**Background**

We are a start-up that equips small assembly lines. Our pilot users bond light frames by hand. They need a benchtop gantry robot that lays light-curing glue along the frames' edges and cures it before the frame leaves the machine. The first units must reach users soon, and will be serviced on their benches with hand tools.

**Goals**

- Take two frames per load, fitted without tools, and glue both long edges of each.
- Lay each bead within 0.5 mm of its line.
- Give the nozzle at least 230 mm of travel across the machine and 200 mm up and down. It traverses at 150 mm/s and clears the work by 100 mm within 0.7 s.
- Exchange the two frames at the nozzle within 3 s.
- Carry 2 kg at the nozzle beyond the dispensing head's own weight, and 1 kg of work at the end of the fixture.
- If power or air fails, nothing drops and no glue flows.

**Constraints**

- Volume: 40 machines a year.
- Size: at most 1,100 mm wide, 650 mm deep and 850 mm high, with moving parts at the ends of their travel. Mass: at most 50 kg.
- Frames: 42 x 16 x 3 mm, held by a tab 10 mm wide and 8 mm long.
- Glue: throw-away 2.5 oz cartridges with a 1/4 NPT outlet, and tips with a Luer lock to ISO 80369-7.
- Supply from the line: 24 V DC, 240 W; air at 5 bar and glue-feed air at 2 bar, both in 4 mm tube.
- The machine stands indoors inside the line's guard, and must obey the line's safety circuit.
- The maker is a small machine shop. It has no moulds or dies made for a single product, and its deburring tumbler is too small for long pieces.

The designer's answer:

**Loads to design for**

I estimate the gun at 2.6 kg. With 2 kg at the nozzle, the lift raises 4.6 kg, or 45 N. The Z screw also carries 1.6 kg of slider, plate and cylinder: 61 N in all. The X carriage moves 10.3 kg. One kilogram of work at the fixture's longer end has its centre 215 mm from the swivel axis.

**1. Turn the frame, not the gun**

A table that moves front to back would reach the top of a flat frame, but each long edge would need a new clamping. Tilting the gun would swing its cartridge and hoses. I turn the work instead. A level bar carries a frame at each end, its axis R stands the frames on edge, and a swivel C exchanges the ends. Nozzle, swivel and bar share one upright plane, 112 mm in front of the beam, so no front-to-back axis is needed. The price is that a bead must lie in that plane.

**2. Room to swing, and a way to the lamp**

The longer end of the bar reaches 236 mm from the swivel. The curing hood's mouth is 363 mm right of the middle, so the swivel must be within 127 mm of the middle to swing. To cure that end's frame it must stand at 179 mm. The fixture therefore slides on its own axis U, from 116 to 235 mm. At the inner end the bar passes the mouth by 11 mm.

**3. Two carriages in one beam**

X and U share two 15 mm rails, 36 mm apart. The overhung gun puts about 16 N m on them, or 440 N a guide block (16 / 0.036); blocks of this size are rated in kilonewtons.

Each carriage has its own 16 x 10 ball screw. One shared turning screw could not move them independently. A belt on a 20 mm pulley moves 0.31 mm per step of a 200-step motor, too much of a 0.5 mm tolerance; the screw moves 0.05 mm. At 150 mm/s it turns at 900 rpm. A force of 300 N takes 0.53 N m (300 x 0.010 / 2π / 0.9), against an estimated 0.85 N m from the 57 mm stepper.

Both motors lie inside the beam, under its cover. This costs travel: X keeps 261 mm and U 119 mm. Motors outside the ends would give more, but the brief doesn't need it.

**4. A screw to place the nozzle, air to clear it**

Z is a 12 x 5 screw with 135 mm of travel at 75 mm/s. Alone it would need 1.3 s to clear 100 mm. An air cylinder of 16 mm bore and 100 mm stroke does that at 200 mm/s. Its rod side gives 91 N at 5 bar (181 mm² x 0.5 MPa), about 75 N after seal friction, against 45 N.

The Z motor is folded behind the module, above the beam, where it hangs 60 mm nearer the rails than in line with the screw. The screw can run back under 61 N (49 N mm), so the motor has a spring-applied brake. A double check valve holds the lift when air fails.

**5. A valve that shuts by itself**

Pulsing air on an open cartridge would leave glue running after each bead. I put a 4 mm stainless needle between cartridge and tip. A spring presses it shut with 68 N (11.3 N/mm x 6 mm); glue at 2 bar pushes back with at most 2.5 N. Air under a 25 mm piston gives 239 N to open it. The needle closes on a replaceable acetal insert. A screwed barrel bears the air pressure round the cartridge and stays dry.

**6. Turning without backlash**

At 215 mm, 10 arc minutes of play in a planetary gear would move the frame 0.6 mm. C and R use 50:1 strain wave gears with frameless brushless motors, rated 4 N m at the output. Bringing 1 kg at 215 mm to 180°/s in 0.1 s takes 1.5 N m for the work alone. R at 60 rpm needs 3,000 rpm of a 3,300 rpm motor. The drives share all pieces but the tail shaft and R's brake; on R the shaft runs out of the rear and carries the second holder.

Work that isn't balanced about the bar would swing R down when power fails. A spring-applied brake of 1 N m therefore sits on the turn shaft, in the 24 mm between R's lid and the second holder. It only just balances 1 kg with its centre 100 mm off the bar (9.8 N x 0.1 m = 0.98 N m), without reserve for wear; the base plate is only 124 mm below.

**7. Frame and controls**

The base plate is 12.7 mm aluminium, about 10.7 kg. In steel it would weigh about 31 kg and break the mass limit. The feet's threads go right through it, since blind ones would leave only 1.2 mm under its top. The 135 mm control box can't go under it: the machine would be 897 mm high (762 + 135). It hangs beside the right post, on the outer end of the hood, with its board and buttons on a drawer.

**8. Leads and tubes**

They rise behind the right post, and most run on in a tray behind the beam. An energy chain serves X and a free loop serves U. R's leads are wound under the shelf against the swivel's travel, which stops at -10° and 190°. Beam motors, Z head and rotary drives unplug.

**How it is made**

- **Plates, blocks and arms:** milled 6061, or laser cut where only 3 mm thick, since 40 sets a year don't justify castings. Most are cut from two sides; edge holes are drilled in jigs.
- **Posts, beam, Z body and covers:** five 6063 sections, bought by the metre from a maker of linear modules and sawn. Rail seats are milled after sawing. Their availability must be confirmed.
- **Box, trays and chain arm:** 1.9 mm steel, laser cut and bent. The tray is two like lengths of 269 mm, so that it fits the tumbler.
- **Round valve and rotary pieces:** turned; bearing journals are ground in one holding.
- **Bought:** screws, rails, motors, gears, R's brake, cylinder, valves, sensors, lamp and seals.

**Assembly and service**

1. Feet, support post and portal posts go on the plate. The hood's stay is clamped to the right post before the beam closes the post's slots from above.
2. Rails and blocks enter the beam's open front, then each screw drive as a unit, then the cover.
3. The Z module is built on the bench, doweled and bolted on. Gun plate and gun follow.
4. Both rotary drives and the drop arm are built aside and bolted to U.
5. Hood, box, outer cables and tubes come last.

For a new cartridge, the cap is unscrewed and the cartridge lifts out with its feed pipe. One knurled nut frees the valve's wearing insert.

**Check against the brief**

- **Two frames, no tools, both long edges:** met. Spring plungers hold the tabs: a 3 g frame needs under 0.2 N, and each gives at least 8 N.
- **Cure before the frame leaves:** not shown. The 40 mm lamp spans the frame's 34 mm edge from 22 mm away, but the glue's dose and time have to be worked out and tried.
- **Bead within 0.5 mm:** to be tested. One kilogram at the left end bends the turn shaft's 8 mm tail enough to lower the frame by about 0.07 mm; the bending of the swivel's own shaft and the play in fits and bearings come on top, and have to be added up before release. The linear axes have no encoders, so a lost step shows only at the next homing.
- **Nozzle travel:** met, 261 and 235 mm.
- **Traverse at 150 mm/s:** met by calculation.
- **Clear 100 mm in 0.7 s:** 0.5 s at 200 mm/s, to be tested with the throttles set.
- **Exchange in 3 s:** about 2.4 s (0.5 s up, 0.3 s to slide U, 1.1 s to swing, 0.5 s down), with R turning during the lift's strokes; to be tested. The longer end's holder can't stand on edge over the support post, so its frame is glued with U more than 21 mm out from the inner end.
- **2 kg at the nozzle:** met by calculation: 45 N of the lift's 75 N, and 61 N of the Z drive's 200 N.
- **1 kg of work:** not met. Drives and shafts bear it, but the plungers press with only 8 to 14 N each. With its centre 17 mm out from the middle of the tab, such work needs 52 N there (9.8 x 17 / 4 + 9.8), or the 8 mm tab tips in its pocket. On edge it also turns the tab in its own plane with 0.17 N m. Before release a clamp has to be worked out and tried that bears both, closes without tools and passes under the hood's roof, 1 mm above the nose.
- **Nothing drops, no glue flows:** lift and needle met by calculation, and so is R for work that the noses can hold. Z isn't shown: its brake's torque isn't specified yet, and must exceed 49 N mm. How far off the bar 1 kg may sit has to be worked out from the least torque of R's brake. To be tested.
- **Size:** width and height met: 981 mm of 1,100 to the stop button, and 762 of 850 to the top of the lift cylinder with Z raised. The depth is about 560 of 650 to where U's cables hang free; how far their loop stands out behind is to be tested.
- **Mass:** estimated at 38 to 42 kg; to be weighed.
- **240 W:** to be tested. All five motor axes at rated load give 143 W at their outputs, before losses, and R's brake takes 8 W more while it is open. Lamp, Z brake, valves and logic add up to 41 W (10 + 4 + 3 + 24). The 48 W left are too few to count on for five drives' losses, so the controller must keep the axes from all drawing rated load at once.
- **Frame, cartridge, tip and air interfaces:** met, with a 3.24 mm pocket for the 3 mm tab, a 1/4-18 thread, a Luer lock adapter and 4 mm push-in fittings.
- **Line's safety circuit:** to be tested. The line cuts the drives' supply, and the stop button has a second contact for the line.

The axes' ranges overlap, so limits in the controller keep gun, bar, support post and hood apart. U has its whole range only with the bar along the beam, and C swings only with U at its inner end. The holders lie flat over the support post and in the hood, and the gun is up while the work passes. The model still has the spring-plunger noses.

design.py (build123d, millimetres) builds the pieces and their assembly, and ends with product, the parts list, where each made piece names the folder of its shop programs. Its other words: bodies: what moves as one, the first standing still; joins: how the copies of a body hold; joints: a tree, each at 0 in the pose drawn; stops: copies that meet at the end of a range; couples: gears, screws, belts and cables; springs: their two ends; cables: drawn only; order: each copy with the way it comes from, and how far; show: about six seconds of the product at work; yearly: how many are made in a year; spec: the ratings, loads, sizes and flows of such a product; drives: what moves each axis; tools: tool points with their payload. Part 1 of 5:

FILE: design.py
"""Benchtop gantry glue dispenser: gun on X, Z and an air lift; work on a slider U with swivel C and turn R."""

import math
from collections import namedtuple
from functools import cache

from build123d import *


# ---------------------------------------------------------------- patterns and standard sizes
PX, NX, PY, NY, PZ, NZ = (1, 0, 0), (-1, 0, 0), (0, 1, 0), (0, -1, 0), (0, 0, 1), (0, 0, -1)
PITCH = {3: 0.5, 4: 0.7, 5: 0.8, 6: 1.0, 8: 1.25}  # ISO 261, coarse
CORE = {3: 2.5, 4: 3.3, 5: 4.2, 6: 5.0, 8: 6.8}
CLEARANCE = {3: 3.4, 4: 4.5, 5: 5.5, 6: 6.6, 8: 9.0}  # ISO 273, medium
COUNTERBORE = {3: 6.2, 4: 8.0, 5: 9.5, 6: 11.0}
HEAD = {3: 5.5, 4: 7.0, 5: 8.5, 6: 10.0, 8: 13.0}  # ISO 4762
KEY = {3: 2.5, 4: 3.0, 5: 4.0, 6: 5.0, 8: 6.0}
LEAD_IN = 0.5
EDGE_BREAK = 0.3
TIGHT, SNUG = 0.02, 0.01  # under size: the hole of a pressed pin; a bearing's N7 seat or g6 journal
NIP = 0.3  # a fixed bearing pair stands this far out of its seat, so that the retainer always bears on it
NUT_PLAY = 0.6  # a ball nut is centred on its screw, and then tightened
POINT = 0.3  # length of a drill's point, in diameters


def pair(u, v):
    return [(-u, v), (u, v)]


def grid(u, v, du=0, dv=0):
    return [(du + a * u, dv + b * v) for b in (-1, 1) for a in (-1, 1)]


def circle(diameter, angles, du=0, dv=0):
    return [(du + diameter / 2 * math.cos(math.radians(a)), dv + diameter / 2 * math.sin(math.radians(a))) for a in angles]


def row(first, pitch, count):
    return [first + k * pitch for k in range(count)]


def on_x(x, yz):
    return [(x, y, z) for y, z in yz]


def on_y(y, xz):
    return [(x, y, z) for x, z in xz]


def on_z(z, xy):
    return [(x, y, z) for x, y in xy]


def mirrored(half):
    """An outline that is symmetric about u = 0, from its right half."""
    return [*half, *[(-u, *rest) for u, *rest in reversed(half)]]


def swapped(points):
    return [(v, u, *rest) for u, v, *rest in points]


Bearing = namedtuple("Bearing", "bore outside width")
Guide = namedtuple("Guide", "width height seat screw pitch holes block_width block_length block_height block_holes thread_depth")
GUIDE_15 = Guide(15, 12.5, 7.2, 4, 60, 9, 34, 56.8, 24, 26, 6)  # EG15 profile rail and block
GUIDE_12 = Guide(12, 8, 3.5, 3, 25, 8, 27, 45.4, 13, 20, 3.5)  # MGN12H miniature rail and block
BallNut = namedtuple("BallNut", "screw body length flange flats flange_length circle angles bolt")
NUT_16 = BallNut(16, 28, 57, 48, 40, 10, 38, (-45, 0, 45, 135, 180, 225), 5)  # DIN 69051, 16 x 10
NUT_12 = BallNut(12, 24, 40, 40, 30, 10, 32, (-30, 30, 150, 210), 4)  # 12 x 5
X_LEAD, Z_LEAD = 10, 5
X_FIXED, X_FLOATING = Bearing(12, 28, 16), Bearing(10, 19, 5)  # paired 7001; 6800
Z_FIXED, Z_FLOATING = Bearing(8, 22, 14), Bearing(8, 16, 5)  # paired 708; 688
SPINDLE_BEARING, ROTOR_BEARING, SHAFT_BEARING = Bearing(20, 42, 12), Bearing(25, 32, 4), Bearing(12, 21, 5)  # 6004, 6705, 6801, all sealed
LIP_SEAL = Bearing(25, 32, 4)
Motor = namedtuple("Motor", "size length pilot holes shaft shaft_length")
MOTOR_57 = Motor(56.4, 56, 38.1, 47.14, 8, 20)  # NEMA 23
MOTOR_42 = Motor(42.3, 60, 22, 31, 5, 20)  # NEMA 17, with its brake
SHAFT_FLAT = 0.5
BUFFER_D, BUFFER_THREAD, BUFFER_STUD = 10, 4, 5
SHORT_BUFFER, Z_BUFFER, LONG_BUFFER = 4, 20, 25  # the longer two can give 6 before a ball nut's screws meet metal
SENSOR_D, SENSOR_L, SENSOR_NUT_T = 5, 20, 2.5
SENSOR_OUT, SENSOR_GAP, HOME_SHORT = 8, 1, 4  # Z's sensor faces its magnet, those of X and U are passed by theirs; each switches short of the buffer
MAGNET_D, MAGNET_L = 6, 4
DOWEL_D, DOWEL_L = 4, 12
FITTING_D, FITTING_L, FITTING_STUD = 8, 12, 4  # M5 push-in fitting for 4 mm tube
THIN_PLATE, THICK_PLATE = 3.04, 4.76  # stock gauges
SOCKET_THREAD, SOCKET_HEAD, SOCKET_BODY = 12, 3, 18  # M12 panel socket, IEC 61076-2

# ---------------------------------------------------------------- portal
PORTAL_W = 800
WORK_Y = -112  # the upright plane of nozzle, swivel and bar
GUN_X, FIXTURE_X = -138, 188
FOOT_D, FOOT_H, FOOT_STUD = 30, 10, 7
POST_W, POST_D, POST_H, POST_WALL = 30, 96, 468, 4
POST_X = (PORTAL_W - POST_W) / 2
POST_REBATE = 1  # each post stands on the plate with this shoulder, against the plate's milled edge
PLATE_W, PLATE_FRONT, PLATE_BACK, PLATE_T = PORTAL_W - 2 * (POST_W - POST_REBATE), -390, POST_D, 12.7
PLATE_TOP = FOOT_H + PLATE_T
PLATE_CORNER = 2
FEET = [*pair(PLATE_W / 2 - 40, PLATE_FRONT + 40), *pair(PLATE_W / 2 - 40, PLATE_BACK - 25)]
PLATE_POCKETS, PLATE_POCKET_L, PLATE_POCKET_W, PLATE_POCKET_DEPTH = grid(190, 100, 0, -150), 240, 160, 4  # underneath
SLOT_Y = (25, 71)
SLOT_MOUTH, SLOT_LIP, SLOT_WIDTH, SLOT_DEPTH = 8.2, 2.2, 14, 9  # slot 8
POST_CELLS = ((3, 15), (35, 61), (81, 93))
POST_SCREWS = [(y, PLATE_T / 2) for y in (9, POST_D / 2, POST_D - 9)]
CLIP_Z, CLIP_W, CLIP_D, CLIP_L, CLIP_BASE, RISER_X = (240, 410), 29, 32, 10, 2, POST_X + 6
REST_X, REST_W, REST_TOP = -41, 38.1, 129
REST_POCKET_W, REST_POCKET_L, REST_POCKET_DEPTH = 20, 28, 8
REST_SCREWS = pair(10, 0)

# ---------------------------------------------------------------- beam: x along it, y back from its cover, z from its middle
BEAM_D, BEAM_H, BEAM_WALL, BEAM_EDGE = POST_D, 90, 8, 12
BEAM_Z = FOOT_H + POST_H + BEAM_H / 2
CAP_T, CAP_LIP = 6, 20
BEAM_L = PORTAL_W - 2 * CAP_T
BEAM_PAD_Y, BEAM_PAD_W, PAD_RELIEF = BEAM_D - BEAM_WALL, 71, 0.5
TOP_SLOT_LIP, TOP_SLOT_WIDTH, TOP_SLOT_DEPTH = 2, 12, 5
BEAM_SCREWS = [(x, y) for x in (-POST_X, POST_X) for y in SLOT_Y]
CAP_SCREWS = [(BEAM_D / 2, -41), (BEAM_D / 2, 41), (BEAM_D - 4, -24), (BEAM_D - 4, 24)]
COVER_W, COVER_T, STRIP_W, STRIP_T = 64, 3, 25, 1
COVER_SCREW, COVER_SCREW_X = 22, PORTAL_W / 2 - 14
LIP_W, LIP_T, LIP_LAP = 18, 1.5, 6
LIP_L = BEAM_L - 2 * CAP_LIP - 1
RAIL_Z = 18
RIB_W, RIB_H = 2 * RAIL_Z - GUIDE_15.width, 2  # both rails bear on its milled sides, and the screw housings straddle it
X_RAIL_SCREWS = [(x, z) for z in (-RAIL_Z, RAIL_Z) for x in row(-GUIDE_15.pitch * (GUIDE_15.holes - 1) / 2, GUIDE_15.pitch, GUIDE_15.holes)]
SCREW_Y = 41
# Each drive counts from its motor's face
MOTOR_FACE = 336
HOUSING_L, HOUSING_W, HOUSING_FRONT, HOUSING_FLOOR = 61, 70, 13, 70
X_SHOULDER = HOUSING_L + NIP
X_JOURNAL = X_SHOULDER - X_FIXED.width
WINDOW_FROM, WINDOW_TO = 7, 41
HOUSING_SCREWS = grid(19, 18, 33)
MOTOR_SCREWS = grid(MOTOR_57.holes / 2, MOTOR_57.holes / 2)
MOTOR_FLANGE = 5
X_RETAINER_W, X_RETAINER_BORE, X_RETAINER_SCREWS = 42, 23, grid(15, 15)
X_BUFFER_Z = 30
COUPLING_FROM, COUPLING_L, COUPLING_D, COUPLING_SCREWS = 9, 26, 25, (5, 21)
X_SCREW_END, X_SCREW_END_D = 23, 10
X_LOCKNUT_D, X_LOCKNUT_L = 19, 8
MOTOR_LEAD = (-24, 0)
CENTRE_X, CENTRE_T, CENTRE_W, CENTRE_NECK = 71, 12, 52, 73
CENTRE_FOOT_W, CENTRE_SCREWS = RIB_W - 0.05, pair(5, 0)
BEAM_FLOOR = BEAM_WALL - BEAM_H / 2
STOP_BLOCK_L, STOP_BLOCK_H, STOP_BUFFER_Z, STOP_BLOCK_SCREWS = 42, 10.5, 5.5, swapped(pair(14, 0))
SLIDER_L, SLIDER_W, SLIDER_BODY_W, SLIDER_PAD = 70, 122, 72, 14
SLIDER_FACE, SLIDER_WEB, SLIDER_NUT_FACE = -8, (4, 11), -15
BLOCK_FACE = BEAM_PAD_Y - GUIDE_15.block_height
SLIDER_BACK, BLOCK_X = BLOCK_FACE - THICK_PLATE, 6.5
X_BLOCK_SCREWS = [p for z in (-RAIL_Z, RAIL_Z) for p in grid(GUIDE_15.block_holes / 2, GUIDE_15.block_holes / 2, BLOCK_X, z)]
SLIDER_SCREWS, SLIDER_SCREW_SEAT = grid(15, 24, 13), 13.5
PAD_Z = (SLIDER_W - SLIDER_PAD) / 2
PAD_SCREWS, PAD_DOWELS = grid(15, PAD_Z), [(0, -PAD_Z), (0, PAD_Z)]
SLIDER_OUTER = MOTOR_FACE - HOUSING_L - LONG_BUFFER + SLIDER_NUT_FACE
SLIDER_INNER = CENTRE_T / 2 + SHORT_BUFFER + SLIDER_L / 2
X_RANGE = (-SLIDER_OUTER - GUN_X, CENTRE_X - SLIDER_INNER - GUN_X)
U_RANGE = (CENTRE_X + SLIDER_INNER - FIXTURE_X, SLIDER_OUTER - FIXTURE_X)
MAGNET_X, MAGNET_Y = 28, 52
HOME_SWITCHES = [(MAGNET_X - SLIDER_OUTER, MAGNET_Y), (CENTRE_X + SLIDER_INNER - MAGNET_X, MAGNET_Y)]  # both home to the left: X away from the work, U out of the hood
SHEET, SHEET_R, SHEET_DIE = 1.9, 2, 12
TRAY_L, TRAY_W, TRAY_WEB, TRAY_LIP, TRAY_Z = 540, 68, 22, 16, -44
TRAY_X, TRAY_PIECE_L = (-TRAY_L / 4, TRAY_L / 4), TRAY_L / 2 - 1  # two like lengths, short enough to be tumbled
TRAY_HOLES, TRAY_TIES = pair(70, -31), grid(110, 24, 0, 34)
TRAY_SCREWS = [(middle + x, z) for middle in TRAY_X for x, z in TRAY_HOLES]
TRAY_LEAD_HOLES = [(x - middle, 14) for (x, _), middle in zip(HOME_SWITCHES, TRAY_X)]
CHAIN_W, CHAIN_H, CHAIN_INSIDE_W, CHAIN_INSIDE_H, CHAIN_R, CHAIN_END_L = 42, 10, 30, 7, 30, 20
CHAIN_X, CHAIN_Y, CHAIN_SCREWS = -105, 41, swapped(pair((CHAIN_W + CHAIN_INSIDE_W) / 4, 0))  # its fixed end, at the middle of X's travel

# ---------------------------------------------------------------- Z module: y from its back, z from its foot
Z_FOOT, Z_L, Z_W, Z_D, Z_WALL, Z_BASE, Z_EDGE = 393, 278, 94, 56, 6.5, 8, 44
GROOVE_W, GROOVE_DEPTH, Z_GROOVE_Y, MOTOR_GROOVE_Y = 4, 3, -23, 28
Z_PORTS, MOTOR_PORTS = grid(43.5, 16, 0, -22), grid(43.5, 19, 0, 25)
Z_RAIL_X, Z_RAIL_MID = 26, 119
Z_PAD_W, Z_SHOULDER = 2 * Z_RAIL_X + GUIDE_12.width, 1.5  # rails and bearing blocks lie against two milled shoulders
RAIL_12_HOLES = row(-GUIDE_12.pitch * (GUIDE_12.holes - 1) / 2, GUIDE_12.pitch, GUIDE_12.holes)
Z_RAIL_SCREWS = [(x, Z_RAIL_MID + z) for x in (-Z_RAIL_X, Z_RAIL_X) for z in RAIL_12_HOLES]
Z_SCREW_Y, Z_MOTOR_Y = -35, 25
FOOT_BLOCK_T, HEAD_BLOCK_Z, HEAD_BLOCK_T, Z_BUFFER_X = 12, 237, 17, 27
HEAD_BLOCK_TOP = HEAD_BLOCK_Z + HEAD_BLOCK_T
Z_FLOATING_Z, Z_FLOAT = (FOOT_BLOCK_T - Z_FLOATING.width) / 2, 0.5
Z_PAIR_TOP = HEAD_BLOCK_TOP + NIP
FOOT_BLOCK_SCREWS, HEAD_BLOCK_SCREWS = pair(14, FOOT_BLOCK_T / 2), pair(27, HEAD_BLOCK_Z + HEAD_BLOCK_T / 2)
Z_COVER_SCREWS = [*pair(COVER_SCREW, FOOT_BLOCK_SCREWS[0][1]), *pair(COVER_SCREW, HEAD_BLOCK_SCREWS[0][1])]
Z_RETAINER_W, Z_RETAINER_BORE, Z_RETAINER_SCREWS = 34, 18, grid(12, 12)
Z_LOCKNUT_D, Z_LOCKNUT_L = 14, 5
BELT_NOTCH_W, BELT_NOTCH_Z = 66, 262
Z_MOTOR_FACE, MOTOR_PLATE_T, MOTOR_PLATE_W, MOTOR_PLATE_D = 257, 4, 68, 46
MOTOR_LEG_W, MOTOR_LEG_T, MOTOR_LEG_H = 11, 9, 18
Z_MOTOR_SCREWS = grid(MOTOR_42.holes / 2, MOTOR_42.holes / 2, 0, Z_MOTOR_Y)
BELT_SLACK, BELT_TAKE_UP = 3.5, 1.5  # the motor slides in to let the belt over the flanges, and out to tension it
PULLEY_Z, PULLEY_L, PULLEY_HUB, PULLEY_D, PULLEY_TEETH_D, BELT_W, BELT_T = 262, 15, 7, 16, 12.2, 6, 1.4  # GT2, 20 teeth
MOTOR_COVER_D, MOTOR_COVER_Z, MOTOR_COVER_BACK = 51, 195, 3
HEAD_SOCKETS, Z_LEAD_HOLE, LEAD_HOLE_D = [(31, 236), (31, 214)], (31, 28), 12
TONGUE_FROM, TONGUE_TO, TONGUE_END, TONGUE_TIES, TIE_D = -12, 66, 104, grid(9, 14, 53, 82), 4
CHAIN_ARM_W, CHAIN_ARM_FROM, CHAIN_ARM_WEB, CHAIN_ARM_END, CHAIN_ARM_SCREWS = 24, 66, 112, 170, [(0, 74), (0, 96)]
Z_SLIDER_Z, Z_SLIDER_L, Z_SLIDER_W, Z_SLIDER_BODY_W, Z_SLIDER_PAD = 94, 66, 132, 79, 17
Z_SLIDER_FACE, Z_SLIDER_WEB, Z_SLIDER_WRAP = -58, (-52, -45), -37
Z_BLOCK_FACE, Z_BLOCK_SCREW_SEAT = -Z_BASE - GUIDE_12.block_height, -48
Z_BLOCK_SCREWS = [p for x in (-Z_RAIL_X, Z_RAIL_X) for p in grid(GUIDE_12.block_holes / 2, GUIDE_12.block_holes / 2, x)]
Z_RANGE = (FOOT_BLOCK_T + SHORT_BUFFER + Z_SLIDER_L / 2 - Z_SLIDER_Z, HEAD_BLOCK_Z - Z_BUFFER - Z_SLIDER_L / 2 - Z_SLIDER_Z)

# ---------------------------------------------------------------- gun plate and lift: from the middle of the Z slider's face
GUN_PLATE_W, GUN_PLATE_T, GUN_PLATE_LEG_W, GUN_PLATE_LEG, GUN_PLATE_TAB_W = 136, 8, 64, 178, 34
GUN_PLATE_SCREWS, GUN_PLATE_DOWELS = grid(58, 22), pair(58, 0)
GUN_PLATE_Y, GUN_PLATE_Z = SLIDER_FACE + Z_SLIDER_FACE, Z_FOOT + Z_SLIDER_Z
LIFT_RAIL_MID, LIFT_Y, LIFT_STROKE = -74, WORK_Y - GUN_PLATE_Y, 100
LIFT_CATCH = (11, -168)  # a screw head that keeps the gun on its rail when the rod is let go
BRACKET_W, BRACKET_FRONT, BRACKET_Z, BRACKET_STEP, BRACKET_TOP, BRACKET_LEG = 40, -59, 35, 47, 71, -20
BRACKET_SCREWS = grid(10, 10, 0, 52)
BRACKET_WEB, BRACKET_NUT_ROOM, ELBOW_SLOT_W, ELBOW_SLOT_END = 4, 22, 10, -23
CHECK_AT, CHECK_L, CHECK_H, CHECK_T, CHECK_SCREWS = (-32, 59), 40, 24, 10, pair(9, 0)
CYLINDER_D, CYLINDER_BORE, CYLINDER_L, ROD_COVER, HEAD_COVER, CYLINDER_NOSE, CYLINDER_THREAD, ROD_D = 18, 16, 130, 13, 11, 8, 10, 5
CYLINDER_SEAT, CYLINDER_PORTS, PORT_FACE = BRACKET_STEP + CYLINDER_NOSE, (7, CYLINDER_L - HEAD_COVER / 2), 8  # a port in each cover
ELBOW_H, REED_L, REED_T, REED_CLIP_L, REED_POCKET_D = 7, 22, 5, 8, 9
LIFT_MAGNET_Z = (ROD_COVER + CYLINDER_L - HEAD_COVER - LIFT_STROKE) / 2  # the piston's middle with the gun down
REEDS = ((LIFT_MAGNET_Z, -30), (LIFT_MAGNET_Z + LIFT_STROKE, 30))  # height of each reed switch's middle, and its bearing

# ---------------------------------------------------------------- gun: on the nozzle's axis, z from the cradle's top
GUN_Z = 475
GUN_BACK = -LIFT_Y - GUN_PLATE_T - GUIDE_12.block_height
BARREL_Y = -40
CRADLE_W, CRADLE_T, CRADLE_FRONT, CRADLE_NOSE, CRADLE_SLOT, CRADLE_SLOT_END = 128, 9, -71, -66, (35, 45), 8
CRADLE_LIP_W, CRADLE_LIP_T, LIFT_BLOCK_Z = 48, 9, -25
LIFT_BLOCK_SCREWS = grid(GUIDE_12.block_holes / 2, GUIDE_12.block_holes / 2, 0, LIFT_BLOCK_Z)
AIR_HEAD_D, AIR_HEAD_H, AIR_FLANGE_W, AIR_FLANGE_T, AIR_FLANGE_FRONT = 48, 53, 68, 5, -65
FLANGE_SCREW_X, FLANGE_SCREW_Y = 29, (-52, -30, 12)
AIR_HEAD_SCREWS = [(-FLANGE_SCREW_X, FLANGE_SCREW_Y[0]), *pair(FLANGE_SCREW_X, FLANGE_SCREW_Y[2])]
VALVE_W, VALVE_FRONT, VALVE_TOP, VALVE_BOTTOM = 64, -52, -41, -91
VALVE_SCREWS = pair(19, GUN_BACK - CRADLE_LIP_T / 2)
CLAMP_W, CLAMP_BOTTOM, CLAMP_BACK, CLAMP_FRONT, CLAMP_ARM, CLAMP_ARM_END, CLAMP_SLIT = 88, -22, -14, -86, 8, 2, 4
CLAMP_MOUTH_W, CLAMP_MOUTH_Y, CLAMP_EAR_L, CLAMP_EAR_TOP = 40, -62, 18, 14
CLAMP_HINGE = 4
CLAMP_SCREWS, DRAW_Y, DRAW_Z = [(FLANGE_SCREW_X, y) for y in FLANGE_SCREW_Y[:2]], -78, 6
KNOB_D, KNOB_L, KNOB_GAP, KNOB_SCREW_Z, DRAW_D, DRAW_THREAD, DRAW_HEAD_D, DRAW_HEAD_L = 22, 37.5, 0.5, 14, 10, 8, 14, 6
KNOB_SCREW_ANGLE = -135
BARREL_D, BARREL_TOP, BARREL_CAP_H, STEM_D = 50, 146, 6, 26
# Inside the valve
NEEDLE_D, NEEDLE_LIFT, NEEDLE_THREAD, NEEDLE_TIP_D, NEEDLE_ANGLE = 4, 1.5, 6, 1, 30
NEEDLE_LEAD_D, NEEDLE_LEAD_ANGLE = 3.4, 15  # ISO 3601-2 lead-in at both ends of the shank, from under the fitted O-rings' bore of 3.5
GLAND_D, GLAND_SPIGOT_D, GLAND_SPIGOT_L, PACKING_D, PACKING_L, WEEP_Z = 24, 16, 4, 6.5, 2, -34
AIR_ROOM_D, AIR_ROOM_Z, AIR_PORT, PISTON_D, PISTON_FLOOR, PISTON_Z, PISTON_L = 16, 9, (-4, 12), 25, 15, 16.5, 12
PISTON_GROOVE_D, PISTON_GROOVE_W = 21.5, 2.65
SPRING_CAP_THREAD, SPRING_CAP_Z, SPRING_CAP_TOP, SPRING_STEM_D, SPRING_CAP_VENTS = 27, 42, 49, 9, circle(21, range(30, 360, 60))
SPOOL_ROOM_D, SPOOL_ROOM_Z, STROKE_LOCK_ANGLE, STROKE_LOCK_Z, STROKE_LOCK_L = 16, 46, 30, 45, 10
SPRING_D, SPRING_WIRE, SPRING_COILS, SPRING_FREE = 14, 1.6, 3, 19.5
SPRING_L = SPRING_CAP_Z - PISTON_Z - PISTON_L
YOKE_L, YOKE_FRONT, YOKE_BACK, YOKE_SLOT, YOKE_SCREWS, YOKE_Z = 46, -12, 6, 8, pair(18, -2), AIR_HEAD_H - THIN_PLATE
SPOOL_D, SPOOL_FLATS, SPOOL_NECK, SPOOL_PLAY, SPOOL_Z, SPOOL_TOP, ROD_THREAD = 14, 12, 7, 0.15, 47, 55.5, 11
SOCKET_D, SOCKET_L, SOCKET_GROOVE_D, SOCKET_GROOVE_Z, GLUE_BORE, PIPE_BORE = 14, 12, 11.5, -47, 8, 6
CARTRIDGE_D, CARTRIDGE_BORE, CARTRIDGE_L, CARTRIDGE_RIM_D, CARTRIDGE_RIM, NECK_D, NECK_L = 43, 40.2, 98.5, 45.5, 1.5, 19, 13  # 2.5 oz cartridge
OUTLET_THREAD, OUTLET_PITCH, OUTLET_L = 13.6, 1.411, 10  # 1/4-18 NPSM, which seals in the cartridge's soft 1/4 NPT outlet
BARREL_THREAD, BARREL_THREAD_L, BARREL_BORE, THROAT_D, STEM_THREAD, STEM_THREAD_L = 47, 7, 43.4, 15, 30, 12
CAP_SPIGOT, CAP_GROOVE_D, CAP_GROOVE_Z, CAP_PORT_Z = 15, 36.9, -10.5, -3
PASSAGE_Z, CHAMBER_TOP, PLUG_L, PLUG_SUNK = -66, -52, 10, 10
SEAT_THREAD, SEAT_PORT_L, SEAT_SQUEEZE, SEAT_BORE, SEAT_Z = 16, 15, 1.6, 2, -125
SEAT_D, SEAT_FLATS, SEAT_STEP, SEAT_END, NOZZLE_THREAD = 30, 27, -124, -137, 24
INSERT_D, INSERT_MOUTH, INSERT_FLANGE_D, INSERT_FLANGE_T, INSERT_GROOVE_D, INSERT_GROOVE_Z = 12, 6, 20, 4, 9.6, -128
LUER_D, LUER_L, LUER_TAPER, LUER_COLLAR_D, LUER_COLLAR_L, LUER_LUG_D, LUER_HUB_D = 3.95, 7.5, 0.06, 10, 5.4, 7.8, 6.7  # ISO 80369-7 Luer lock
NOZZLE_NUT_D, NOZZLE_NUT_TOP, NOZZLE_NUT_BOTTOM = 48, -128, -144
TIP_Z, TIP_L, TIP_GRIP, ADAPTER_STUD = -185, 31, 6, 7.5

# ---------------------------------------------------------------- drop arm and shelf
ARM_W, ARM_T, ARM_H, SHELF_TOP = 68, 16, 345, 241
ARM_SCREWS = [(x, -ARM_T / 2) for x in (-22, 0, 22)]
ARM_LEAD_HOLE, ARM_LEAD_D = (11, 24), 15  # an M8 plug passes beside the other lead
JUNCTION_Z, JUNCTION_W, JUNCTION_H, JUNCTION_T, JUNCTION_SCREWS, JUNCTION_PITCH = 100, 56, 30, 18, pair(24, 0), 11
SHELF_W, SHELF_T, SHELF_FRONT, SHELF_BACK = 124, 10, -54, 80
CABLE_ARM_W, CABLE_ARM_END, CABLE_ARM_SCREWS = 30, 126, pair(8, 3)

# ---------------------------------------------------------------- rotary drive: z toward its output, from the flange's seat
FLANGE_W, FLANGE_T, FLANGE_SCREWS = 80, 10, grid(32, 32)
CAN_D, CAN_END, LID_T = 66, -70, 6
# Inside the can
CAN_FRONT, CAN_SPIGOT_L, FLANGE_SPIGOT_D, BEARING_LIP_D, OUTPUT_SEAL_Z = -FLANGE_T, 2, 48, 36, -11
BEARING_HALF = SPINDLE_BEARING.width / 2
CAN_SCREWS = circle(58, range(45, 360, 90))
# The gear is the short cup set CSD-14-50: 50 across and 11 long, with 11 bores in cup and wave generator
CAN_BORE, GEAR_L, GEAR_BORE, GEAR_RATIO, CUP_D, CUP_WALL, CUP_BOSS_D, CUP_BOSS, SPLINE_T, WAVE_T = 50, 11, 11, 50, 35.6, 0.5, 23, 1.4, 4.5, 4
SPLINE_SCREWS, HUB_SCREWS, WAVE_SCREWS = circle(44, range(0, 360, 60)), circle(17, range(0, 360, 40)), circle(17, range(0, 360, 120))
HUB_D, HUB_STEP, HUB_Z, GEAR_PILOT_L = LIP_SEAL.bore, -13, -19, 2.5
WALL_FRONT, WALL_BACK, WALL_BORE, STATOR_STEP_D = HUB_Z - GEAR_L, -40, 29, 47
WAVE_BACK = WALL_FRONT + SPLINE_T - WAVE_T
STATOR_FRONT, STATOR_L, WINDING, ROTOR_D, AIR_GAP = -42, 9, 1.5, 35, 0.4
ROTOR_SEAT_D, ROTOR_COLLAR_D, ROTOR_BORE, ROTOR_BACK = 27, 29, 9, -52
LID_THREAD, LID_THREAD_Z, LID_PILOT_D, LID_PILOT_L, LID_BOSS_D, SHAFT_BEARING_Z = 54, -55, 56, 2, 37, -67
TAIL_D, TAIL_FRONT, TAIL_COLLAR_D, TAIL_COLLAR_Z, SPRING_PIN_D = 8, 21, 14, -60, 3
ENCODER_D, ENCODER_T, READ_HEAD_D, READ_HEAD_L, READ_GAP = 32, 5, 6, 22, 0.5
ENCODER_Z, STATOR_LEAD_Z = HUB_STEP - ENCODER_T / 2, STATOR_FRONT - STATOR_L - 2
SPINDLE_NUT_D, SPINDLE_NUT_L, SPINDLE_THREAD_END, NOSE_D, SPINDLE_END, SPINDLE_PIN_Z = 32, 6, 14, 18, 26.5, 17
SHAFT_D, SHAFT_GRIP, SHAFT_FLAT_DEPTH = SHAFT_BEARING.bore, 22, 1
BRAKE_D, BRAKE_L, BRAKE_DISC_D, BRAKE_DISC_T, BRAKE_HUB_D, BRAKE_SCREWS = 60, 18, 37, 3, 20, circle(45, (30, 150, 270))  # R's brake, behind its lid
BRAKE_BACK = CAN_END - BRAKE_L
BRAKE_SET_Z, BRAKE_HUB_END = BRAKE_BACK - 3, BRAKE_BACK - 5.5

# ---------------------------------------------------------------- swivel bracket and bar: from where C crosses R
BAR_Z, TURN_SEAT = 147, 7
SWIVEL_LEFT, SWIVEL_UNDER, SWIVEL_TOP, SWIVEL_BOSS_D = -20, 40.5, 55, 30
SWIVEL_SET_Z = (51, 61)
SWIVEL_BOSS_TOP = SHELF_TOP - SPINDLE_END - BAR_Z
C_RANGE = (-10, 190)
STOP_PIN_D, STOP_PIN_L, STOP_PIN_R, STOP_PIN_SEAT, STOP_GROOVE_W, STOP_GROOVE_DEPTH = 8, 45, 32, 11.5, 9, 5
REAR_HOLDER = -94
HOLDER_L, HOLDER_W, HOLDER_H, FORK_X, FORK_R = 72, 46, 29, 58, 4.2
HOLDER_SET_SCREWS, FORK_SCREWS = [(7, 0), (16, 0)], [(65.5, -6), (65.5, 6)]
JAW_L, JAW_W, JAW_H = 57, 20, 22
WORK_L, WORK_W, WORK_RIM, WORK_TAB_L, WORK_TAB_W = 34, 16, 3.5, 8, 10
WORK_PLAY, WORK_RELIEF, WORK_LEAD_IN, PLUNGER_D, PLUNGER_L, PLUNGER_BALL, PLUNGER_OUT = 0.2, 3, 0.8, 4, 5, 2.5, 0.4

# ---------------------------------------------------------------- side block: from the foot of the hood's mouth
HOOD_X, HOOD_Z, HOOD_L, BLOCK_W, HOOD_H, HOOD_WALL, HOOD_ROOF = 363, 76, 77, 124, 86, 20, 3
HOOD_NOTCH_W, HOOD_NOTCH_L = 18, 6
BOX_L, BOX_H = 117, 135
# Fixings and electrics
BOX_SCREWS = grid((BLOCK_W - HOOD_WALL) / 2, 24, 0, 40)
STAY_T, STAY_Z, STAY_H, STAY_END, STAY_FOOT_L, STAY_FOOT_T = 12, 88, 38, 84, 34, 10
STAY_SCREW_Z, STAY_FOOT_SCREW_X = (9, 29), 24
STAY_SCREWS = [(y, z) for z in STAY_SCREW_Z for y in SLOT_Y]
DRAWER_GAP, DRAWER_FLANGE, DRAWER_FLANGE_X = 0.2, 16, (8, 88)
DRAWER_SCREWS = [(x, z) for z in (SHEET + 10, BOX_H - 10) for x in (20, 76)]
LEDGE_W, LEDGE_FROM = 12, 14
LAMP_L, LAMP_H, LAMP_T, LAMP_X, LAMP_Z, LAMP_SCREWS = 40, 15, 12, 35, 65, pair(15, 0)
LAMP_LEAD = (33, LAMP_Z)
GROMMET, GROMMET_D = (48, 72), 36
VENT_D, VENTS = 6, [(x, z) for x in row(16, 9, 8) for z in row(24, 9, 3)]
BOARD_L, BOARD_W, BOARD_T, BOARD_X, STANDOFF_H = 104, 108, 1.6, 57, 8
BOARD_SCREWS = grid(BOARD_L / 2 - 4, BOARD_W / 2 - 4)
DRIVER_X = dict(zip("XUZCR", row(-35, 17.5, 5)))
PLUGS = {**{f"{axis} motor": (x, 48) for axis, x in DRIVER_X.items()},
         **{name: (x, -29) for name, x in (("X home", -45), ("U home", -33), ("head", -18), ("C encoder", 0), ("R encoder", 19))},
         **{name: (x, -49) for name, x in (("lamp", -39), ("brake", -30), ("valves", -14), ("start", 2))},
         "line": (-43, -10), "pendant": (-43, 4), "fan": (46, 2), "stop": (20, -48), "supply": (35, -48), "R brake": (35, -29)}
STOP_AT, START_AT, INLET_AT, LINE_AT, PENDANT_AT, AIR_AT, FEED_AT = (-34, 110), (-44, 79), (-44, 55), (-16, 44), (-16, 68), (12, 76), (36, 76)
STOP_D, START_D, UNION_D = 22, 16, 12
ISLAND_AT, ISLAND_L, ISLAND_W, ISLAND_H, ISLAND_SCREWS = (24, 108), 34, 54, 36, pair(20, 0)
FAN_AT, FAN_W, FAN_T, FAN_SCREWS = (32, 44), 40, 10, grid(16, 16)
FAN_GRILLE = [FAN_AT, *circle(16, range(0, 360, 60), *FAN_AT), *circle(31, range(0, 360, 30), *FAN_AT)]


# ================================================================ features
Bore = namedtuple("Bore", "kind at into d depth through pitch")
HOLE_TABLE = []  # every hole of the pieces built so far, as a drawing lists them


def seat(point, into):
    """The place of a hole or screw that starts at point and runs along into."""
    return Location(Plane(origin=point, z_dir=-Vector(into)))


def seats(frames, points, into):
    return [frame * seat(point, into) for frame in (frames if isinstance(frames, list) else [frames]) for point in points]


def outline(plane, points, windows=()):
    """A sketch through points (u, v), or (u, v, corner radius)."""
    with BuildSketch(plane) as sketch:
        for loop, mode in [(points, Mode.ADD), *((window, Mode.SUBTRACT) for window in windows)]:
            flat = [p[:2] for p in loop]
            area = sum(a[0] * b[1] - a[1] * b[0] for a, b in zip(flat, flat[1:] + flat[:1]))
            Polygon(*(flat if area > 0 else flat[::-1]), align=None, mode=mode)
            for u, v, radius in (p for p in loop if len(p) == 3):
                fillet(sketch.vertices().sort_by_distance((u, v, 0))[0], radius)
    return sketch.sketch


def rectangle(u0, u1, v0, v1, radius=0):
    return [(u, v, radius) if radius else (u, v) for u, v in ((u0, v0), (u1, v0), (u1, v1), (u0, v1))]


def extrude_x(yz, x0, x1, mode=Mode.ADD, windows=()):
    extrude(outline(Plane.YZ.offset(x0), yz, windows), amount=x1 - x0, dir=PX, mode=mode)


def extrude_y(xz, y0, y1, mode=Mode.ADD, windows=()):
    extrude(outline(Plane.XZ.offset(-y0), xz, windows), amount=y1 - y0, dir=PY, mode=mode)


def extrude_z(xy, z0, z1, mode=Mode.ADD, windows=()):
    extrude(outline(Plane.XY.offset(z0), xy, windows), amount=z1 - z0, dir=PZ, mode=mode)


def revolve_z(profile, mode=Mode.ADD):
    """Revolves a half section of (diameter, z) about Z."""
    revolve(outline(Plane.XZ, [(d / 2, z) for d, z in profile]), Axis.Z, mode=mode)


def tube(bore, outside, z0, z1, mode=Mode.ADD):
    revolve_z([(bore, z0), (outside, z0), (outside, z1), (bore, z1)], mode)


def sink(kind, points, into, d, depth, steps, through=False, pitch=0):
    """Cuts a hole of (diameter, depth) steps at each point, and lists it."""
    with BuildPart() as cutter:
        revolve_z([(0, 0), *((diameter, -down) for diameter, down in steps), *([(0, -steps[-1][1])] if steps[-1][0] else [])])
    with Locations(*[seat(point, into) for point in points]):
        add(cutter.part, mode=Mode.SUBTRACT)
    HOLE_TABLE.extend(Bore(kind, tuple(point), tuple(into), d, depth, through, pitch) for point in points)


def drilled(points, into, d, depth, through=True):
    sink("drill", points, into, d, depth, [(d, 0), (d, depth), *([] if through else [(0, depth + POINT * d)])], through)


def tap_drill(size, pitch):
    return CORE[size] if PITCH.get(size) == pitch else size - pitch


def tapped(points, into, size, depth, through=False, pitch=None):
    pitch = pitch or PITCH[size]
    core, floor = tap_drill(size, pitch), depth + 2 * pitch
    sink("tap", points, into, size, depth, [(size, 0), (size, depth), *([] if through else [(core, depth), (core, floor), (0, floor + POINT * core)])], through, pitch)


def reamed(points, into, d, depth, through=False):
    below = [] if through else [(d - 0.2, depth), (d - 0.2, depth + 1), (0, depth + 1 + POINT * (d - 0.2))]
    sink("ream", points, into, d, depth, [(d + 2 * LEAD_IN, 0), (d, LEAD_IN), (d, depth), *below], through)


def recessed(points, into, d, depth, through=False):
    """A flat-bottomed recess or a large clearance hole."""
    sink("recess", points, into, d, depth, [(d, 0), (d, depth)], through)


def bored(points, into, d, depth, through=False):
    """An H7 seat with its lead-in."""
    sink("bore", points, into, d, depth, [(d + 2 * LEAD_IN, 0), (d, LEAD_IN), (d, depth)], through)


def port(points, into, size, pitch, depth, floor):
    """A large tapped hole with a flat floor."""
    recessed(points, into, size - pitch, floor)
    sink("thread", points, into, size, depth, [(size, 0), (size, depth)], False, pitch)


def cleared(points, into, size, depth, sunk=0):
    """A clearance hole for a screw, counterbored by sunk."""
    if sunk:
        recessed(points, into, COUNTERBORE[size], sunk)
    drilled([tuple(Vector(point) + Vector(into) * sunk) for point in points], into, CLEARANCE[size], depth - sunk)


def countersunk(points, into, size, depth):
    drilled(points, into, CLEARANCE[size], depth)
    head = 2.24 * size + 0.1  # ISO 10642
    sink("countersink", points, into, head, (head - CLEARANCE[size]) / 2, [(head, 0), (CLEARANCE[size], (head - CLEARANCE[size]) / 2)])


def broken_rim(points, into, d):
    sink("countersink", points, into, d + 2 * EDGE_BREAK, EDGE_BREAK, [(d + 2 * EDGE_BREAK, 0), (d, EDGE_BREAK)])


def access_hole(points, into, d, depth):
    """Lets a screw or its key through a wall."""
    drilled(points, into, d, depth)
    broken_rim(points, into, d)


def folded(corners, thickness, radius):
    """The section of a bent sheet whose outer face runs anticlockwise through corners, all of them square."""
    ways = [(Vector(b) - Vector(a)).normalized() for a, b in zip(corners, corners[1:])]
    inward = [Vector(-way.Y, way.X) * thickness for way in ways]
    shifts = [inward[0], *(a + b for a, b in zip(inward, inward[1:])), inward[-1]]
    inner = [(u + shift.X, v + shift.Y) for (u, v), shift in zip(corners, shifts)]
    return [corners[0], *((*c, radius + thickness) for c in corners[1:-1]), corners[-1], inner[-1], *((*c, radius) for c in inner[-2:0:-1]), inner[0]]


def about(middle, points):
    return [(middle[0] + u, middle[1] + v) for u, v in points]


def nut_screws(nut):
    return circle(nut.circle, nut.angles)


# ================================================================ portal
def tee_slot(middle, face, inward, lip, width, depth, floor):
    """Corners (along the face, across it) of a T-slot, in rising order along the face."""
    half = [(SLOT_MOUTH / 2, 0), (SLOT_MOUTH / 2, lip), (width / 2, lip), *([(width / 2, (lip + depth) / 2)] if floor < width else []), (floor / 2, depth)]
    return [(middle + along, face + inward * down) for along, down in mirrored(half)[::-1]]


POST_SECTION = mirrored([(POST_W / 2, 0), *swapped([p for y in SLOT_Y for p in tee_slot(y, POST_W / 2, -1, SLOT_LIP, SLOT_WIDTH, SLOT_DEPTH, SLOT_MOUTH)]), (POST_W / 2, POST_D)])
POST_VOIDS = [rectangle(POST_WALL - POST_W / 2, POST_W / 2 - POST_WALL, *cell) for cell in POST_CELLS]


@cache
def make_base_plate():
    with BuildPart() as plate:
        extrude_z(rectangle(-PLATE_W / 2, PLATE_W / 2, PLATE_FRONT, PLATE_BACK, PLATE_CORNER), 0, PLATE_T)
        chamfer(plate.edges().filter_by(Plane.XY), EDGE_BREAK)
        with BuildSketch():
            with Locations(PLATE_POCKETS):
                RectangleRounded(PLATE_POCKET_L, PLATE_POCKET_W, 20)
        extrude(amount=PLATE_POCKET_DEPTH, mode=Mode.SUBTRACT)
        tapped(on_z(0, FEET), PZ, 6, PLATE_T, through=True)
        cleared(on_z(0, [(REST_X + x, WORK_Y + y) for x, y in REST_SCREWS]), PZ, 6, PLATE_T)
        for side, into in ((-1, PX), (1, NX)):
            tapped(on_x(side * PLATE_W / 2, POST_SCREWS), into, 6, 15)
    return plate.part


def post(side):
    with BuildPart() as upright:
        extrude_z(POST_SECTION, 0, POST_H, windows=POST_VOIDS)
        extrude_z(rectangle(-side * POST_W / 2, side * (POST_REBATE - POST_W / 2), 0, POST_D), 0, PLATE_T, Mode.SUBTRACT)
        tapped(on_z(POST_H, [(0, y) for y in SLOT_Y]), NZ, 8, 19)
        access_hole(on_x(side * POST_W / 2, POST_SCREWS), (-side, 0, 0), HEAD[6] + 0.5, POST_WALL)
        cleared(on_x(side * (POST_REBATE - POST_W / 2), POST_SCREWS), (side, 0, 0), 6, POST_WALL - POST_REBATE)
        if side > 0:
            tapped(on_y(POST_D, [(RISER_X - POST_X, z) for z in CLIP_Z]), NY, 3, POST_D - POST_CELLS[-1][1], through=True)
    return upright.part


@cache
def make_left_post():
    return post(-1)


@cache
def make_right_post():
    return post(1)


@cache
def make_support_post():
    """Stands under the glue station; its pocket catches drips and the purge shot."""
    half, height = REST_W / 2, REST_TOP - PLATE_TOP
    with BuildPart() as rest:
        extrude_z(rectangle(-half, half, -half, half), 0, height)
        pocket = rectangle(half - REST_POCKET_L - 3, half - 3, -REST_POCKET_W / 2, REST_POCKET_W / 2, 5)
        extrude_z(pocket, height - REST_POCKET_DEPTH, height, Mode.SUBTRACT)
        tapped(on_z(0, REST_SCREWS), PZ, 6, 14)
    return rest.part


# ================================================================ beam
def beam_section(stock=0):
    """(y, z); stock lies on the rail pad and its rib."""
    outer, inner, back, pad = BEAM_H / 2, BEAM_H / 2 - BEAM_WALL, BEAM_PAD_Y + PAD_RELIEF, BEAM_PAD_Y - stock
    slots = [p for y in SLOT_Y for p in tee_slot(y, outer, -1, TOP_SLOT_LIP, TOP_SLOT_WIDTH, TOP_SLOT_DEPTH, TOP_SLOT_WIDTH)]
    room = swapped(mirrored([(inner, BEAM_EDGE), (inner, back), (BEAM_PAD_W / 2, back), (BEAM_PAD_W / 2, pad), (RIB_W / 2 + stock, pad), (RIB_W / 2 + stock, pad - RIB_H)]))
    return [(BEAM_EDGE, outer), *slots, (BEAM_D, outer), (BEAM_D, -outer), (BEAM_EDGE, -outer), *room[::-1]]


def at_both_drives(points):
    """(x, z) in the beam of points that count from a motor's face."""
    return [(side * (s - MOTOR_FACE), side * z) for side in (1, -1) for s, z in points]


@cache
def make_beam():
    with BuildPart() as beam:
        extrude_x(beam_section(), -BEAM_L / 2, BEAM_L / 2)
        tapped(on_y(BEAM_D, X_RAIL_SCREWS + TRAY_SCREWS), NY, 4, BEAM_WALL, through=True)
        broken_rim(on_y(BEAM_D, X_RAIL_SCREWS), NY, 4)
        cleared(on_y(BEAM_PAD_Y, at_both_drives(HOUSING_SCREWS)), PY, 5, BEAM_WALL)
        cleared(on_y(BEAM_D, [(CENTRE_X + x, z) for z, x in CENTRE_SCREWS]), NY, 4, BEAM_WALL + RIB_H)
        tapped(on_y(BEAM_D, at_both_drives([MOTOR_LEAD])), NY, SOCKET_THREAD, BEAM_WALL + RIB_H, through=True, pitch=1)
        tapped(on_z(-BEAM_H / 2, HOME_SWITCHES), PZ, SENSOR_D, BEAM_WALL, through=True, pitch=0.5)
        cleared(on_z(-BEAM_H / 2, about((CENTRE_X, SCREW_Y), STOP_BLOCK_SCREWS)), PZ, 5, BEAM_WALL)
        cleared(on_z(-BEAM_H / 2, BEAM_SCREWS), PZ, 8, BEAM_WALL)
        access_hole(on_z(BEAM_H / 2, BEAM_SCREWS), NZ, CLEARANCE[8], TOP_SLOT_LIP)  # lets the key in
        access_hole(on_z(BEAM_H / 2 - TOP_SLOT_DEPTH, BEAM_SCREWS), NZ, CLEARANCE[8] - 2 * EDGE_BREAK, BEAM_WALL - TOP_SLOT_DEPTH)
        for side, into in ((-1, PX), (1, NX)):
            tapped(on_x(side * BEAM_L / 2, CAP_SCREWS), into, 3, 9)
    return beam.part


@cache
def make_end_cap():
    """x from its outer face; the lip shuts the beam's mouth and carries the cover."""
    reach = CAP_T + CAP_LIP
    with BuildPart() as cap:
        extrude_z([(0, 0), (CAP_T, 0), (CAP_T, COVER_T), (reach, COVER_T), (reach, BEAM_EDGE), (CAP_T, BEAM_EDGE), (CAP_T, BEAM_D), (0, BEAM_D)], -BEAM_H / 2, BEAM_H / 2)
        cleared(on_x(0, CAP_SCREWS), PX, 3, CAP_T, sunk=3)
        tapped(on_y(COVER_T, swapped(pair(COVER_SCREW, PORTAL_W / 2 - COVER_SCREW_X))), PY, 3, BEAM_EDGE - COVER_T, through=True)
    return cap.part


# One cover profile serves both modules: (across, depth from its face)
COVER_SECTION = mirrored([(STRIP_W / 2 + 0.2, STRIP_T), (STRIP_W / 2 + 0.2, 0), (COVER_W / 2, 0), (COVER_W / 2, COVER_T - LIP_T),
                          (COVER_W / 2 - LIP_LAP, COVER_T - LIP_T), (COVER_W / 2 - LIP_LAP, COVER_T)])
BEAM_COVER_SCREWS = grid(COVER_SCREW_X, COVER_SCREW)


@cache
def make_beam_cover():
    with BuildPart() as cover:
        extrude_x(swapped(COVER_SECTION), -BEAM_L / 2, BEAM_L / 2)
        cleared(on_y(0, BEAM_COVER_SCREWS), PY, 3, COVER_T)
    return cover.part


def strip(length, width, thickness):
    with BuildPart() as flat:
        Box(length, width, thickness, align=(Align.CENTER, Align.CENTER, Align.MIN))
    return flat.part


@cache
def make_beam_strip():
    return strip(BEAM_L - 1, STRIP_W, STRIP_T)


@cache
def make_dust_lip():
    return strip(LIP_L, LIP_W, LIP_T)


RIB_GROOVE_W, RIB_GROOVE_Y = RIB_W + 0.05, BEAM_PAD_Y - RIB_H - 0.5


@cache
def make_screw_housing():
    """Carries the motor and the screw's fixed bearings; x from the motor's face."""
    side = [(0, HOUSING_FRONT), (WINDOW_FROM, HOUSING_FRONT), (WINDOW_FROM, HOUSING_FLOOR), (WINDOW_TO, HOUSING_FLOOR),
            (WINDOW_TO, HOUSING_FRONT), (HOUSING_L, HOUSING_FRONT), (HOUSING_L, BEAM_PAD_Y), (0, BEAM_PAD_Y)]
    wall, depth = HOUSING_L - WINDOW_TO, X_FIXED.width - NIP
    with BuildPart() as housing:
        extrude_z(side, -HOUSING_W / 2, HOUSING_W / 2)
        extrude_x(rectangle(RIB_GROOVE_Y, BEAM_PAD_Y, -RIB_GROOVE_W / 2, RIB_GROOVE_W / 2), 0, HOUSING_L, Mode.SUBTRACT)
        bored([(0, SCREW_Y, 0)], PX, MOTOR_57.pilot + 0.05, WINDOW_FROM, through=True)
        tapped(on_x(0, [(SCREW_Y + y, z) for y, z in MOTOR_SCREWS]), PX, 4, WINDOW_FROM, through=True)
        bored([(HOUSING_L, SCREW_Y, 0)], NX, X_FIXED.outside, depth)
        recessed([(HOUSING_L - depth, SCREW_Y, 0)], NX, X_RETAINER_BORE, wall - depth, through=True)
        tapped(on_x(HOUSING_L, about((SCREW_Y, 0), X_RETAINER_SCREWS)), NX, 3, 7)
        tapped(on_x(HOUSING_L, swapped(pair(X_BUFFER_Z, SCREW_Y))), NX, BUFFER_THREAD, BUFFER_STUD + 2)
        tapped(on_y(BEAM_PAD_Y, HOUSING_SCREWS), NY, 5, 10)
    return housing.part


def retainer(width, bore, screws):
    with BuildPart() as plate:
        extrude_z(rectangle(-width / 2, width / 2, -width / 2, width / 2, 3), 0, THIN_PLATE)
        Hole(bore / 2)
        countersunk(on_z(THIN_PLATE, screws), NZ, 3, THIN_PLATE)
    return plate.part


@cache
def make_x_retainer():
    return retainer(X_RETAINER_W, X_RETAINER_BORE, X_RETAINER_SCREWS)

@cache
def make_centre_block():
    """Stands on the rib, located by the rails, and backs the cover; the floating bearings of both screws slide in its bore."""
    half = CENTRE_T / 2
    face = mirrored([(CENTRE_W / 2, COVER_T, 4), (CENTRE_W / 2, CENTRE_NECK - 4), (CENTRE_FOOT_W / 2, CENTRE_NECK - 4, 5), (CENTRE_FOOT_W / 2, BEAM_PAD_Y - RIB_H)])
    with BuildPart() as block:
        extrude_x(swapped(face), -half, half)
        bored([(half, SCREW_Y, 0)], NX, X_FLOATING.outside, CENTRE_T, through=True)
        sink("lead-in", [(-half, SCREW_Y, 0)], PX, X_FLOATING.outside, LEAD_IN, [(X_FLOATING.outside + 2 * LEAD_IN, 0), (X_FLOATING.outside, LEAD_IN)])
        tapped(on_y(BEAM_PAD_Y - RIB_H, swapped(CENTRE_SCREWS)), NY, 4, 12)
    return block.part


@cache
def make_stop_block():
    """The inner end stop of X and U; it lies on the beam's floor, clear of the centre block."""
    with BuildPart() as block:
        Box(CENTRE_T, STOP_BLOCK_L, STOP_BLOCK_H, align=(Align.CENTER, Align.CENTER, Align.MIN))
        tapped([(CENTRE_T / 2, 0, STOP_BUFFER_Z)], NX, BUFFER_THREAD, CENTRE_T, through=True)
        tapped(on_z(0, STOP_BLOCK_SCREWS), PZ, 5, STOP_BLOCK_H, through=True)
    return block.part


@cache
def make_guide_plate():
    """Ties the two guide blocks together; it lies in XY with its screw heads up."""
    with BuildPart() as plate:
        extrude_z(rectangle(SLIDER_NUT_FACE, SLIDER_L / 2, -SLIDER_BODY_W / 2, SLIDER_BODY_W / 2, 2), 0, THICK_PLATE)
        countersunk(on_z(THICK_PLATE, X_BLOCK_SCREWS), NZ, 4, THICK_PLATE)
        tapped(on_z(THICK_PLATE, SLIDER_SCREWS), NZ, 4, THICK_PLATE, through=True)
    return plate.part


@cache
def make_beam_slider():
    """The nut's housing, with a web that reaches out behind the cover to two pads."""
    outer, inner, (web_front, web_back) = SLIDER_W / 2, SLIDER_W / 2 - SLIDER_PAD, SLIDER_WEB
    yoke = mirrored([(inner, web_front), (inner, SLIDER_FACE), (outer, SLIDER_FACE), (outer, web_back)])
    with BuildPart() as slider:
        extrude_x(swapped(yoke), -SLIDER_L / 2, SLIDER_L / 2)
        extrude_x(rectangle(web_back, SLIDER_BACK, -SLIDER_BODY_W / 2, SLIDER_BODY_W / 2), SLIDER_NUT_FACE, SLIDER_L / 2)
        bored([(SLIDER_NUT_FACE, SCREW_Y, 0)], PX, NUT_16.body + NUT_PLAY, SLIDER_L / 2 - SLIDER_NUT_FACE, through=True)
        for side, into in ((-1, PZ), (1, NZ)):
            drilled([(MAGNET_X, MAGNET_Y, side * SLIDER_BODY_W / 2)], into, MAGNET_D + 0.1, MAGNET_L, through=False)
        tapped(on_x(SLIDER_NUT_FACE, [(SCREW_Y + y, z) for z, y in nut_screws(NUT_16)]), PX, 5, 12)
        cleared(on_y(web_front, SLIDER_SCREWS), PY, 4, SLIDER_BACK - web_front, sunk=SLIDER_SCREW_SEAT - web_front)
        cleared(on_y(SLIDER_FACE, PAD_SCREWS), PY, 5, web_back - SLIDER_FACE)
        reamed(on_y(SLIDER_FACE, PAD_DOWELS), PY, DOWEL_D - TIGHT, DOWEL_L / 2)
        tapped(on_z(outer, CABLE_ARM_SCREWS), NZ, 3, 7)
    return slider.part


@cache
def make_cable_tray():
    """x from its middle, y from the beam's back, z from its own floor."""
    with BuildPart() as tray:
        extrude_x(folded([(0, TRAY_WEB), (0, 0), (TRAY_W, 0), (TRAY_W, TRAY_LIP)], SHEET, SHEET_R), -TRAY_PIECE_L / 2, TRAY_PIECE_L / 2)
        cleared(on_y(0, [(x, z - TRAY_Z) for x, z in TRAY_HOLES]), PY, 4, SHEET)
        drilled(on_z(0, TRAY_TIES), PZ, TIE_D, SHEET)
        drilled(on_z(0, TRAY_LEAD_HOLES), PZ, LEAD_HOLE_D, SHEET)
        cleared(on_z(0, about((CHAIN_X - TRAY_X[0], CHAIN_Y), CHAIN_SCREWS)), PZ, 3, SHEET)
    return tray.part


CABLE_ARM_TIES = [*pair(CABLE_ARM_W / 2 - 5, 45), *pair(CABLE_ARM_W / 2 - 5, CABLE_ARM_END - 25)]


@cache
def make_cable_arm():
    """Takes the rotary leads back under the beam."""
    with BuildPart() as arm:
        extrude_z(rectangle(-CABLE_ARM_W / 2, CABLE_ARM_W / 2, SLIDER_FACE + 5, CABLE_ARM_END, 3), 0, THIN_PLATE)
        cleared(on_z(0, CABLE_ARM_SCREWS), PZ, 3, THIN_PLATE)
        drilled(on_z(0, CABLE_ARM_TIES), PZ, TIE_D, THIN_PLATE)
    return arm.part


# ================================================================ Z module
def grooved_side(middle):
    outer = Z_W / 2
    return [(outer, middle + GROOVE_W / 2), (outer - GROOVE_DEPTH, middle + GROOVE_W / 2), (outer - GROOVE_DEPTH, middle - GROOVE_W / 2), (outer, middle - GROOVE_W / 2)]


def z_section(stock=0):
    outer, inner, shoulder, pad = Z_W / 2, Z_W / 2 - Z_WALL, -Z_BASE - Z_SHOULDER, Z_PAD_W / 2 - stock
    return mirrored([(outer, 0), *grooved_side(Z_GROOVE_Y), (outer, -Z_EDGE), (inner, -Z_EDGE), (inner, shoulder), (pad, shoulder), (pad, -Z_BASE - stock)])


MOTOR_COVER_SECTION = mirrored([(Z_W / 2, MOTOR_COVER_D), *grooved_side(MOTOR_GROOVE_Y), (Z_W / 2, 0), (Z_W / 2 - Z_WALL, 0), (Z_W / 2 - Z_WALL, MOTOR_COVER_D - MOTOR_COVER_BACK)])


@cache
def make_z_body():
    mount = BEAM_Z - Z_FOOT
    with BuildPart() as body:
        extrude_z(z_section(), 0, Z_L)
        extrude_y(rectangle(-BELT_NOTCH_W / 2, BELT_NOTCH_W / 2, BELT_NOTCH_Z, Z_L + 10, 6), -Z_BASE - Z_SHOULDER, 0, Mode.SUBTRACT)
        tapped(on_y(-Z_BASE, Z_RAIL_SCREWS), PY, 3, Z_BASE, through=True)
        cleared(on_y(-Z_BASE, FOOT_BLOCK_SCREWS + HEAD_BLOCK_SCREWS), PY, 4, Z_BASE)
        tapped(on_y(-Z_BASE, [(x, mount + z) for x, z in PAD_SCREWS]), PY, 5, Z_BASE, through=True)
        reamed(on_y(0, [(x, mount + z) for x, z in PAD_DOWELS]), NY, DOWEL_D + 0.03, Z_BASE, through=True)
        tapped(on_z(0, Z_PORTS), PZ, 3, 7)
        tapped(on_z(Z_L, Z_PORTS), NZ, 3, 7)
    return body.part


@cache
def make_z_cover():
    with BuildPart() as cover:
        extrude_z(COVER_SECTION, 0, Z_L)
        countersunk(on_y(0, Z_COVER_SCREWS), PY, 3, COVER_T)  # the gun plate passes over them
    return cover.part


@cache
def make_z_strip():
    return strip(Z_L - 1, STRIP_W, STRIP_T)


@cache
def make_motor_cover():
    height = Z_L - MOTOR_COVER_Z
    with BuildPart() as cover:
        extrude_z(MOTOR_COVER_SECTION, 0, height)
        tapped(on_z(0, MOTOR_PORTS), PZ, 3, 7)
        tapped(on_z(height, MOTOR_PORTS), NZ, 3, 7)
        drilled(on_y(MOTOR_COVER_D, about((0, -MOTOR_COVER_Z), HEAD_SOCKETS)), NY, SOCKET_THREAD + 0.2, MOTOR_COVER_BACK)
    return cover.part


@cache
def make_top_plate():
    with BuildPart() as plate:
        extrude_z(rectangle(-Z_W / 2, Z_W / 2, -Z_D, MOTOR_COVER_D, 3), 0, THIN_PLATE)
        cleared(on_z(0, Z_PORTS + MOTOR_PORTS), PZ, 3, THIN_PLATE)
    return plate.part


@cache
def make_foot_plate():
    with BuildPart() as plate:
        extrude_z(rectangle(-Z_W / 2, Z_W / 2, -Z_D, 0, 3), 0, THIN_PLATE)
        cleared(on_z(0, Z_PORTS), PZ, 3, THIN_PLATE)
    return plate.part
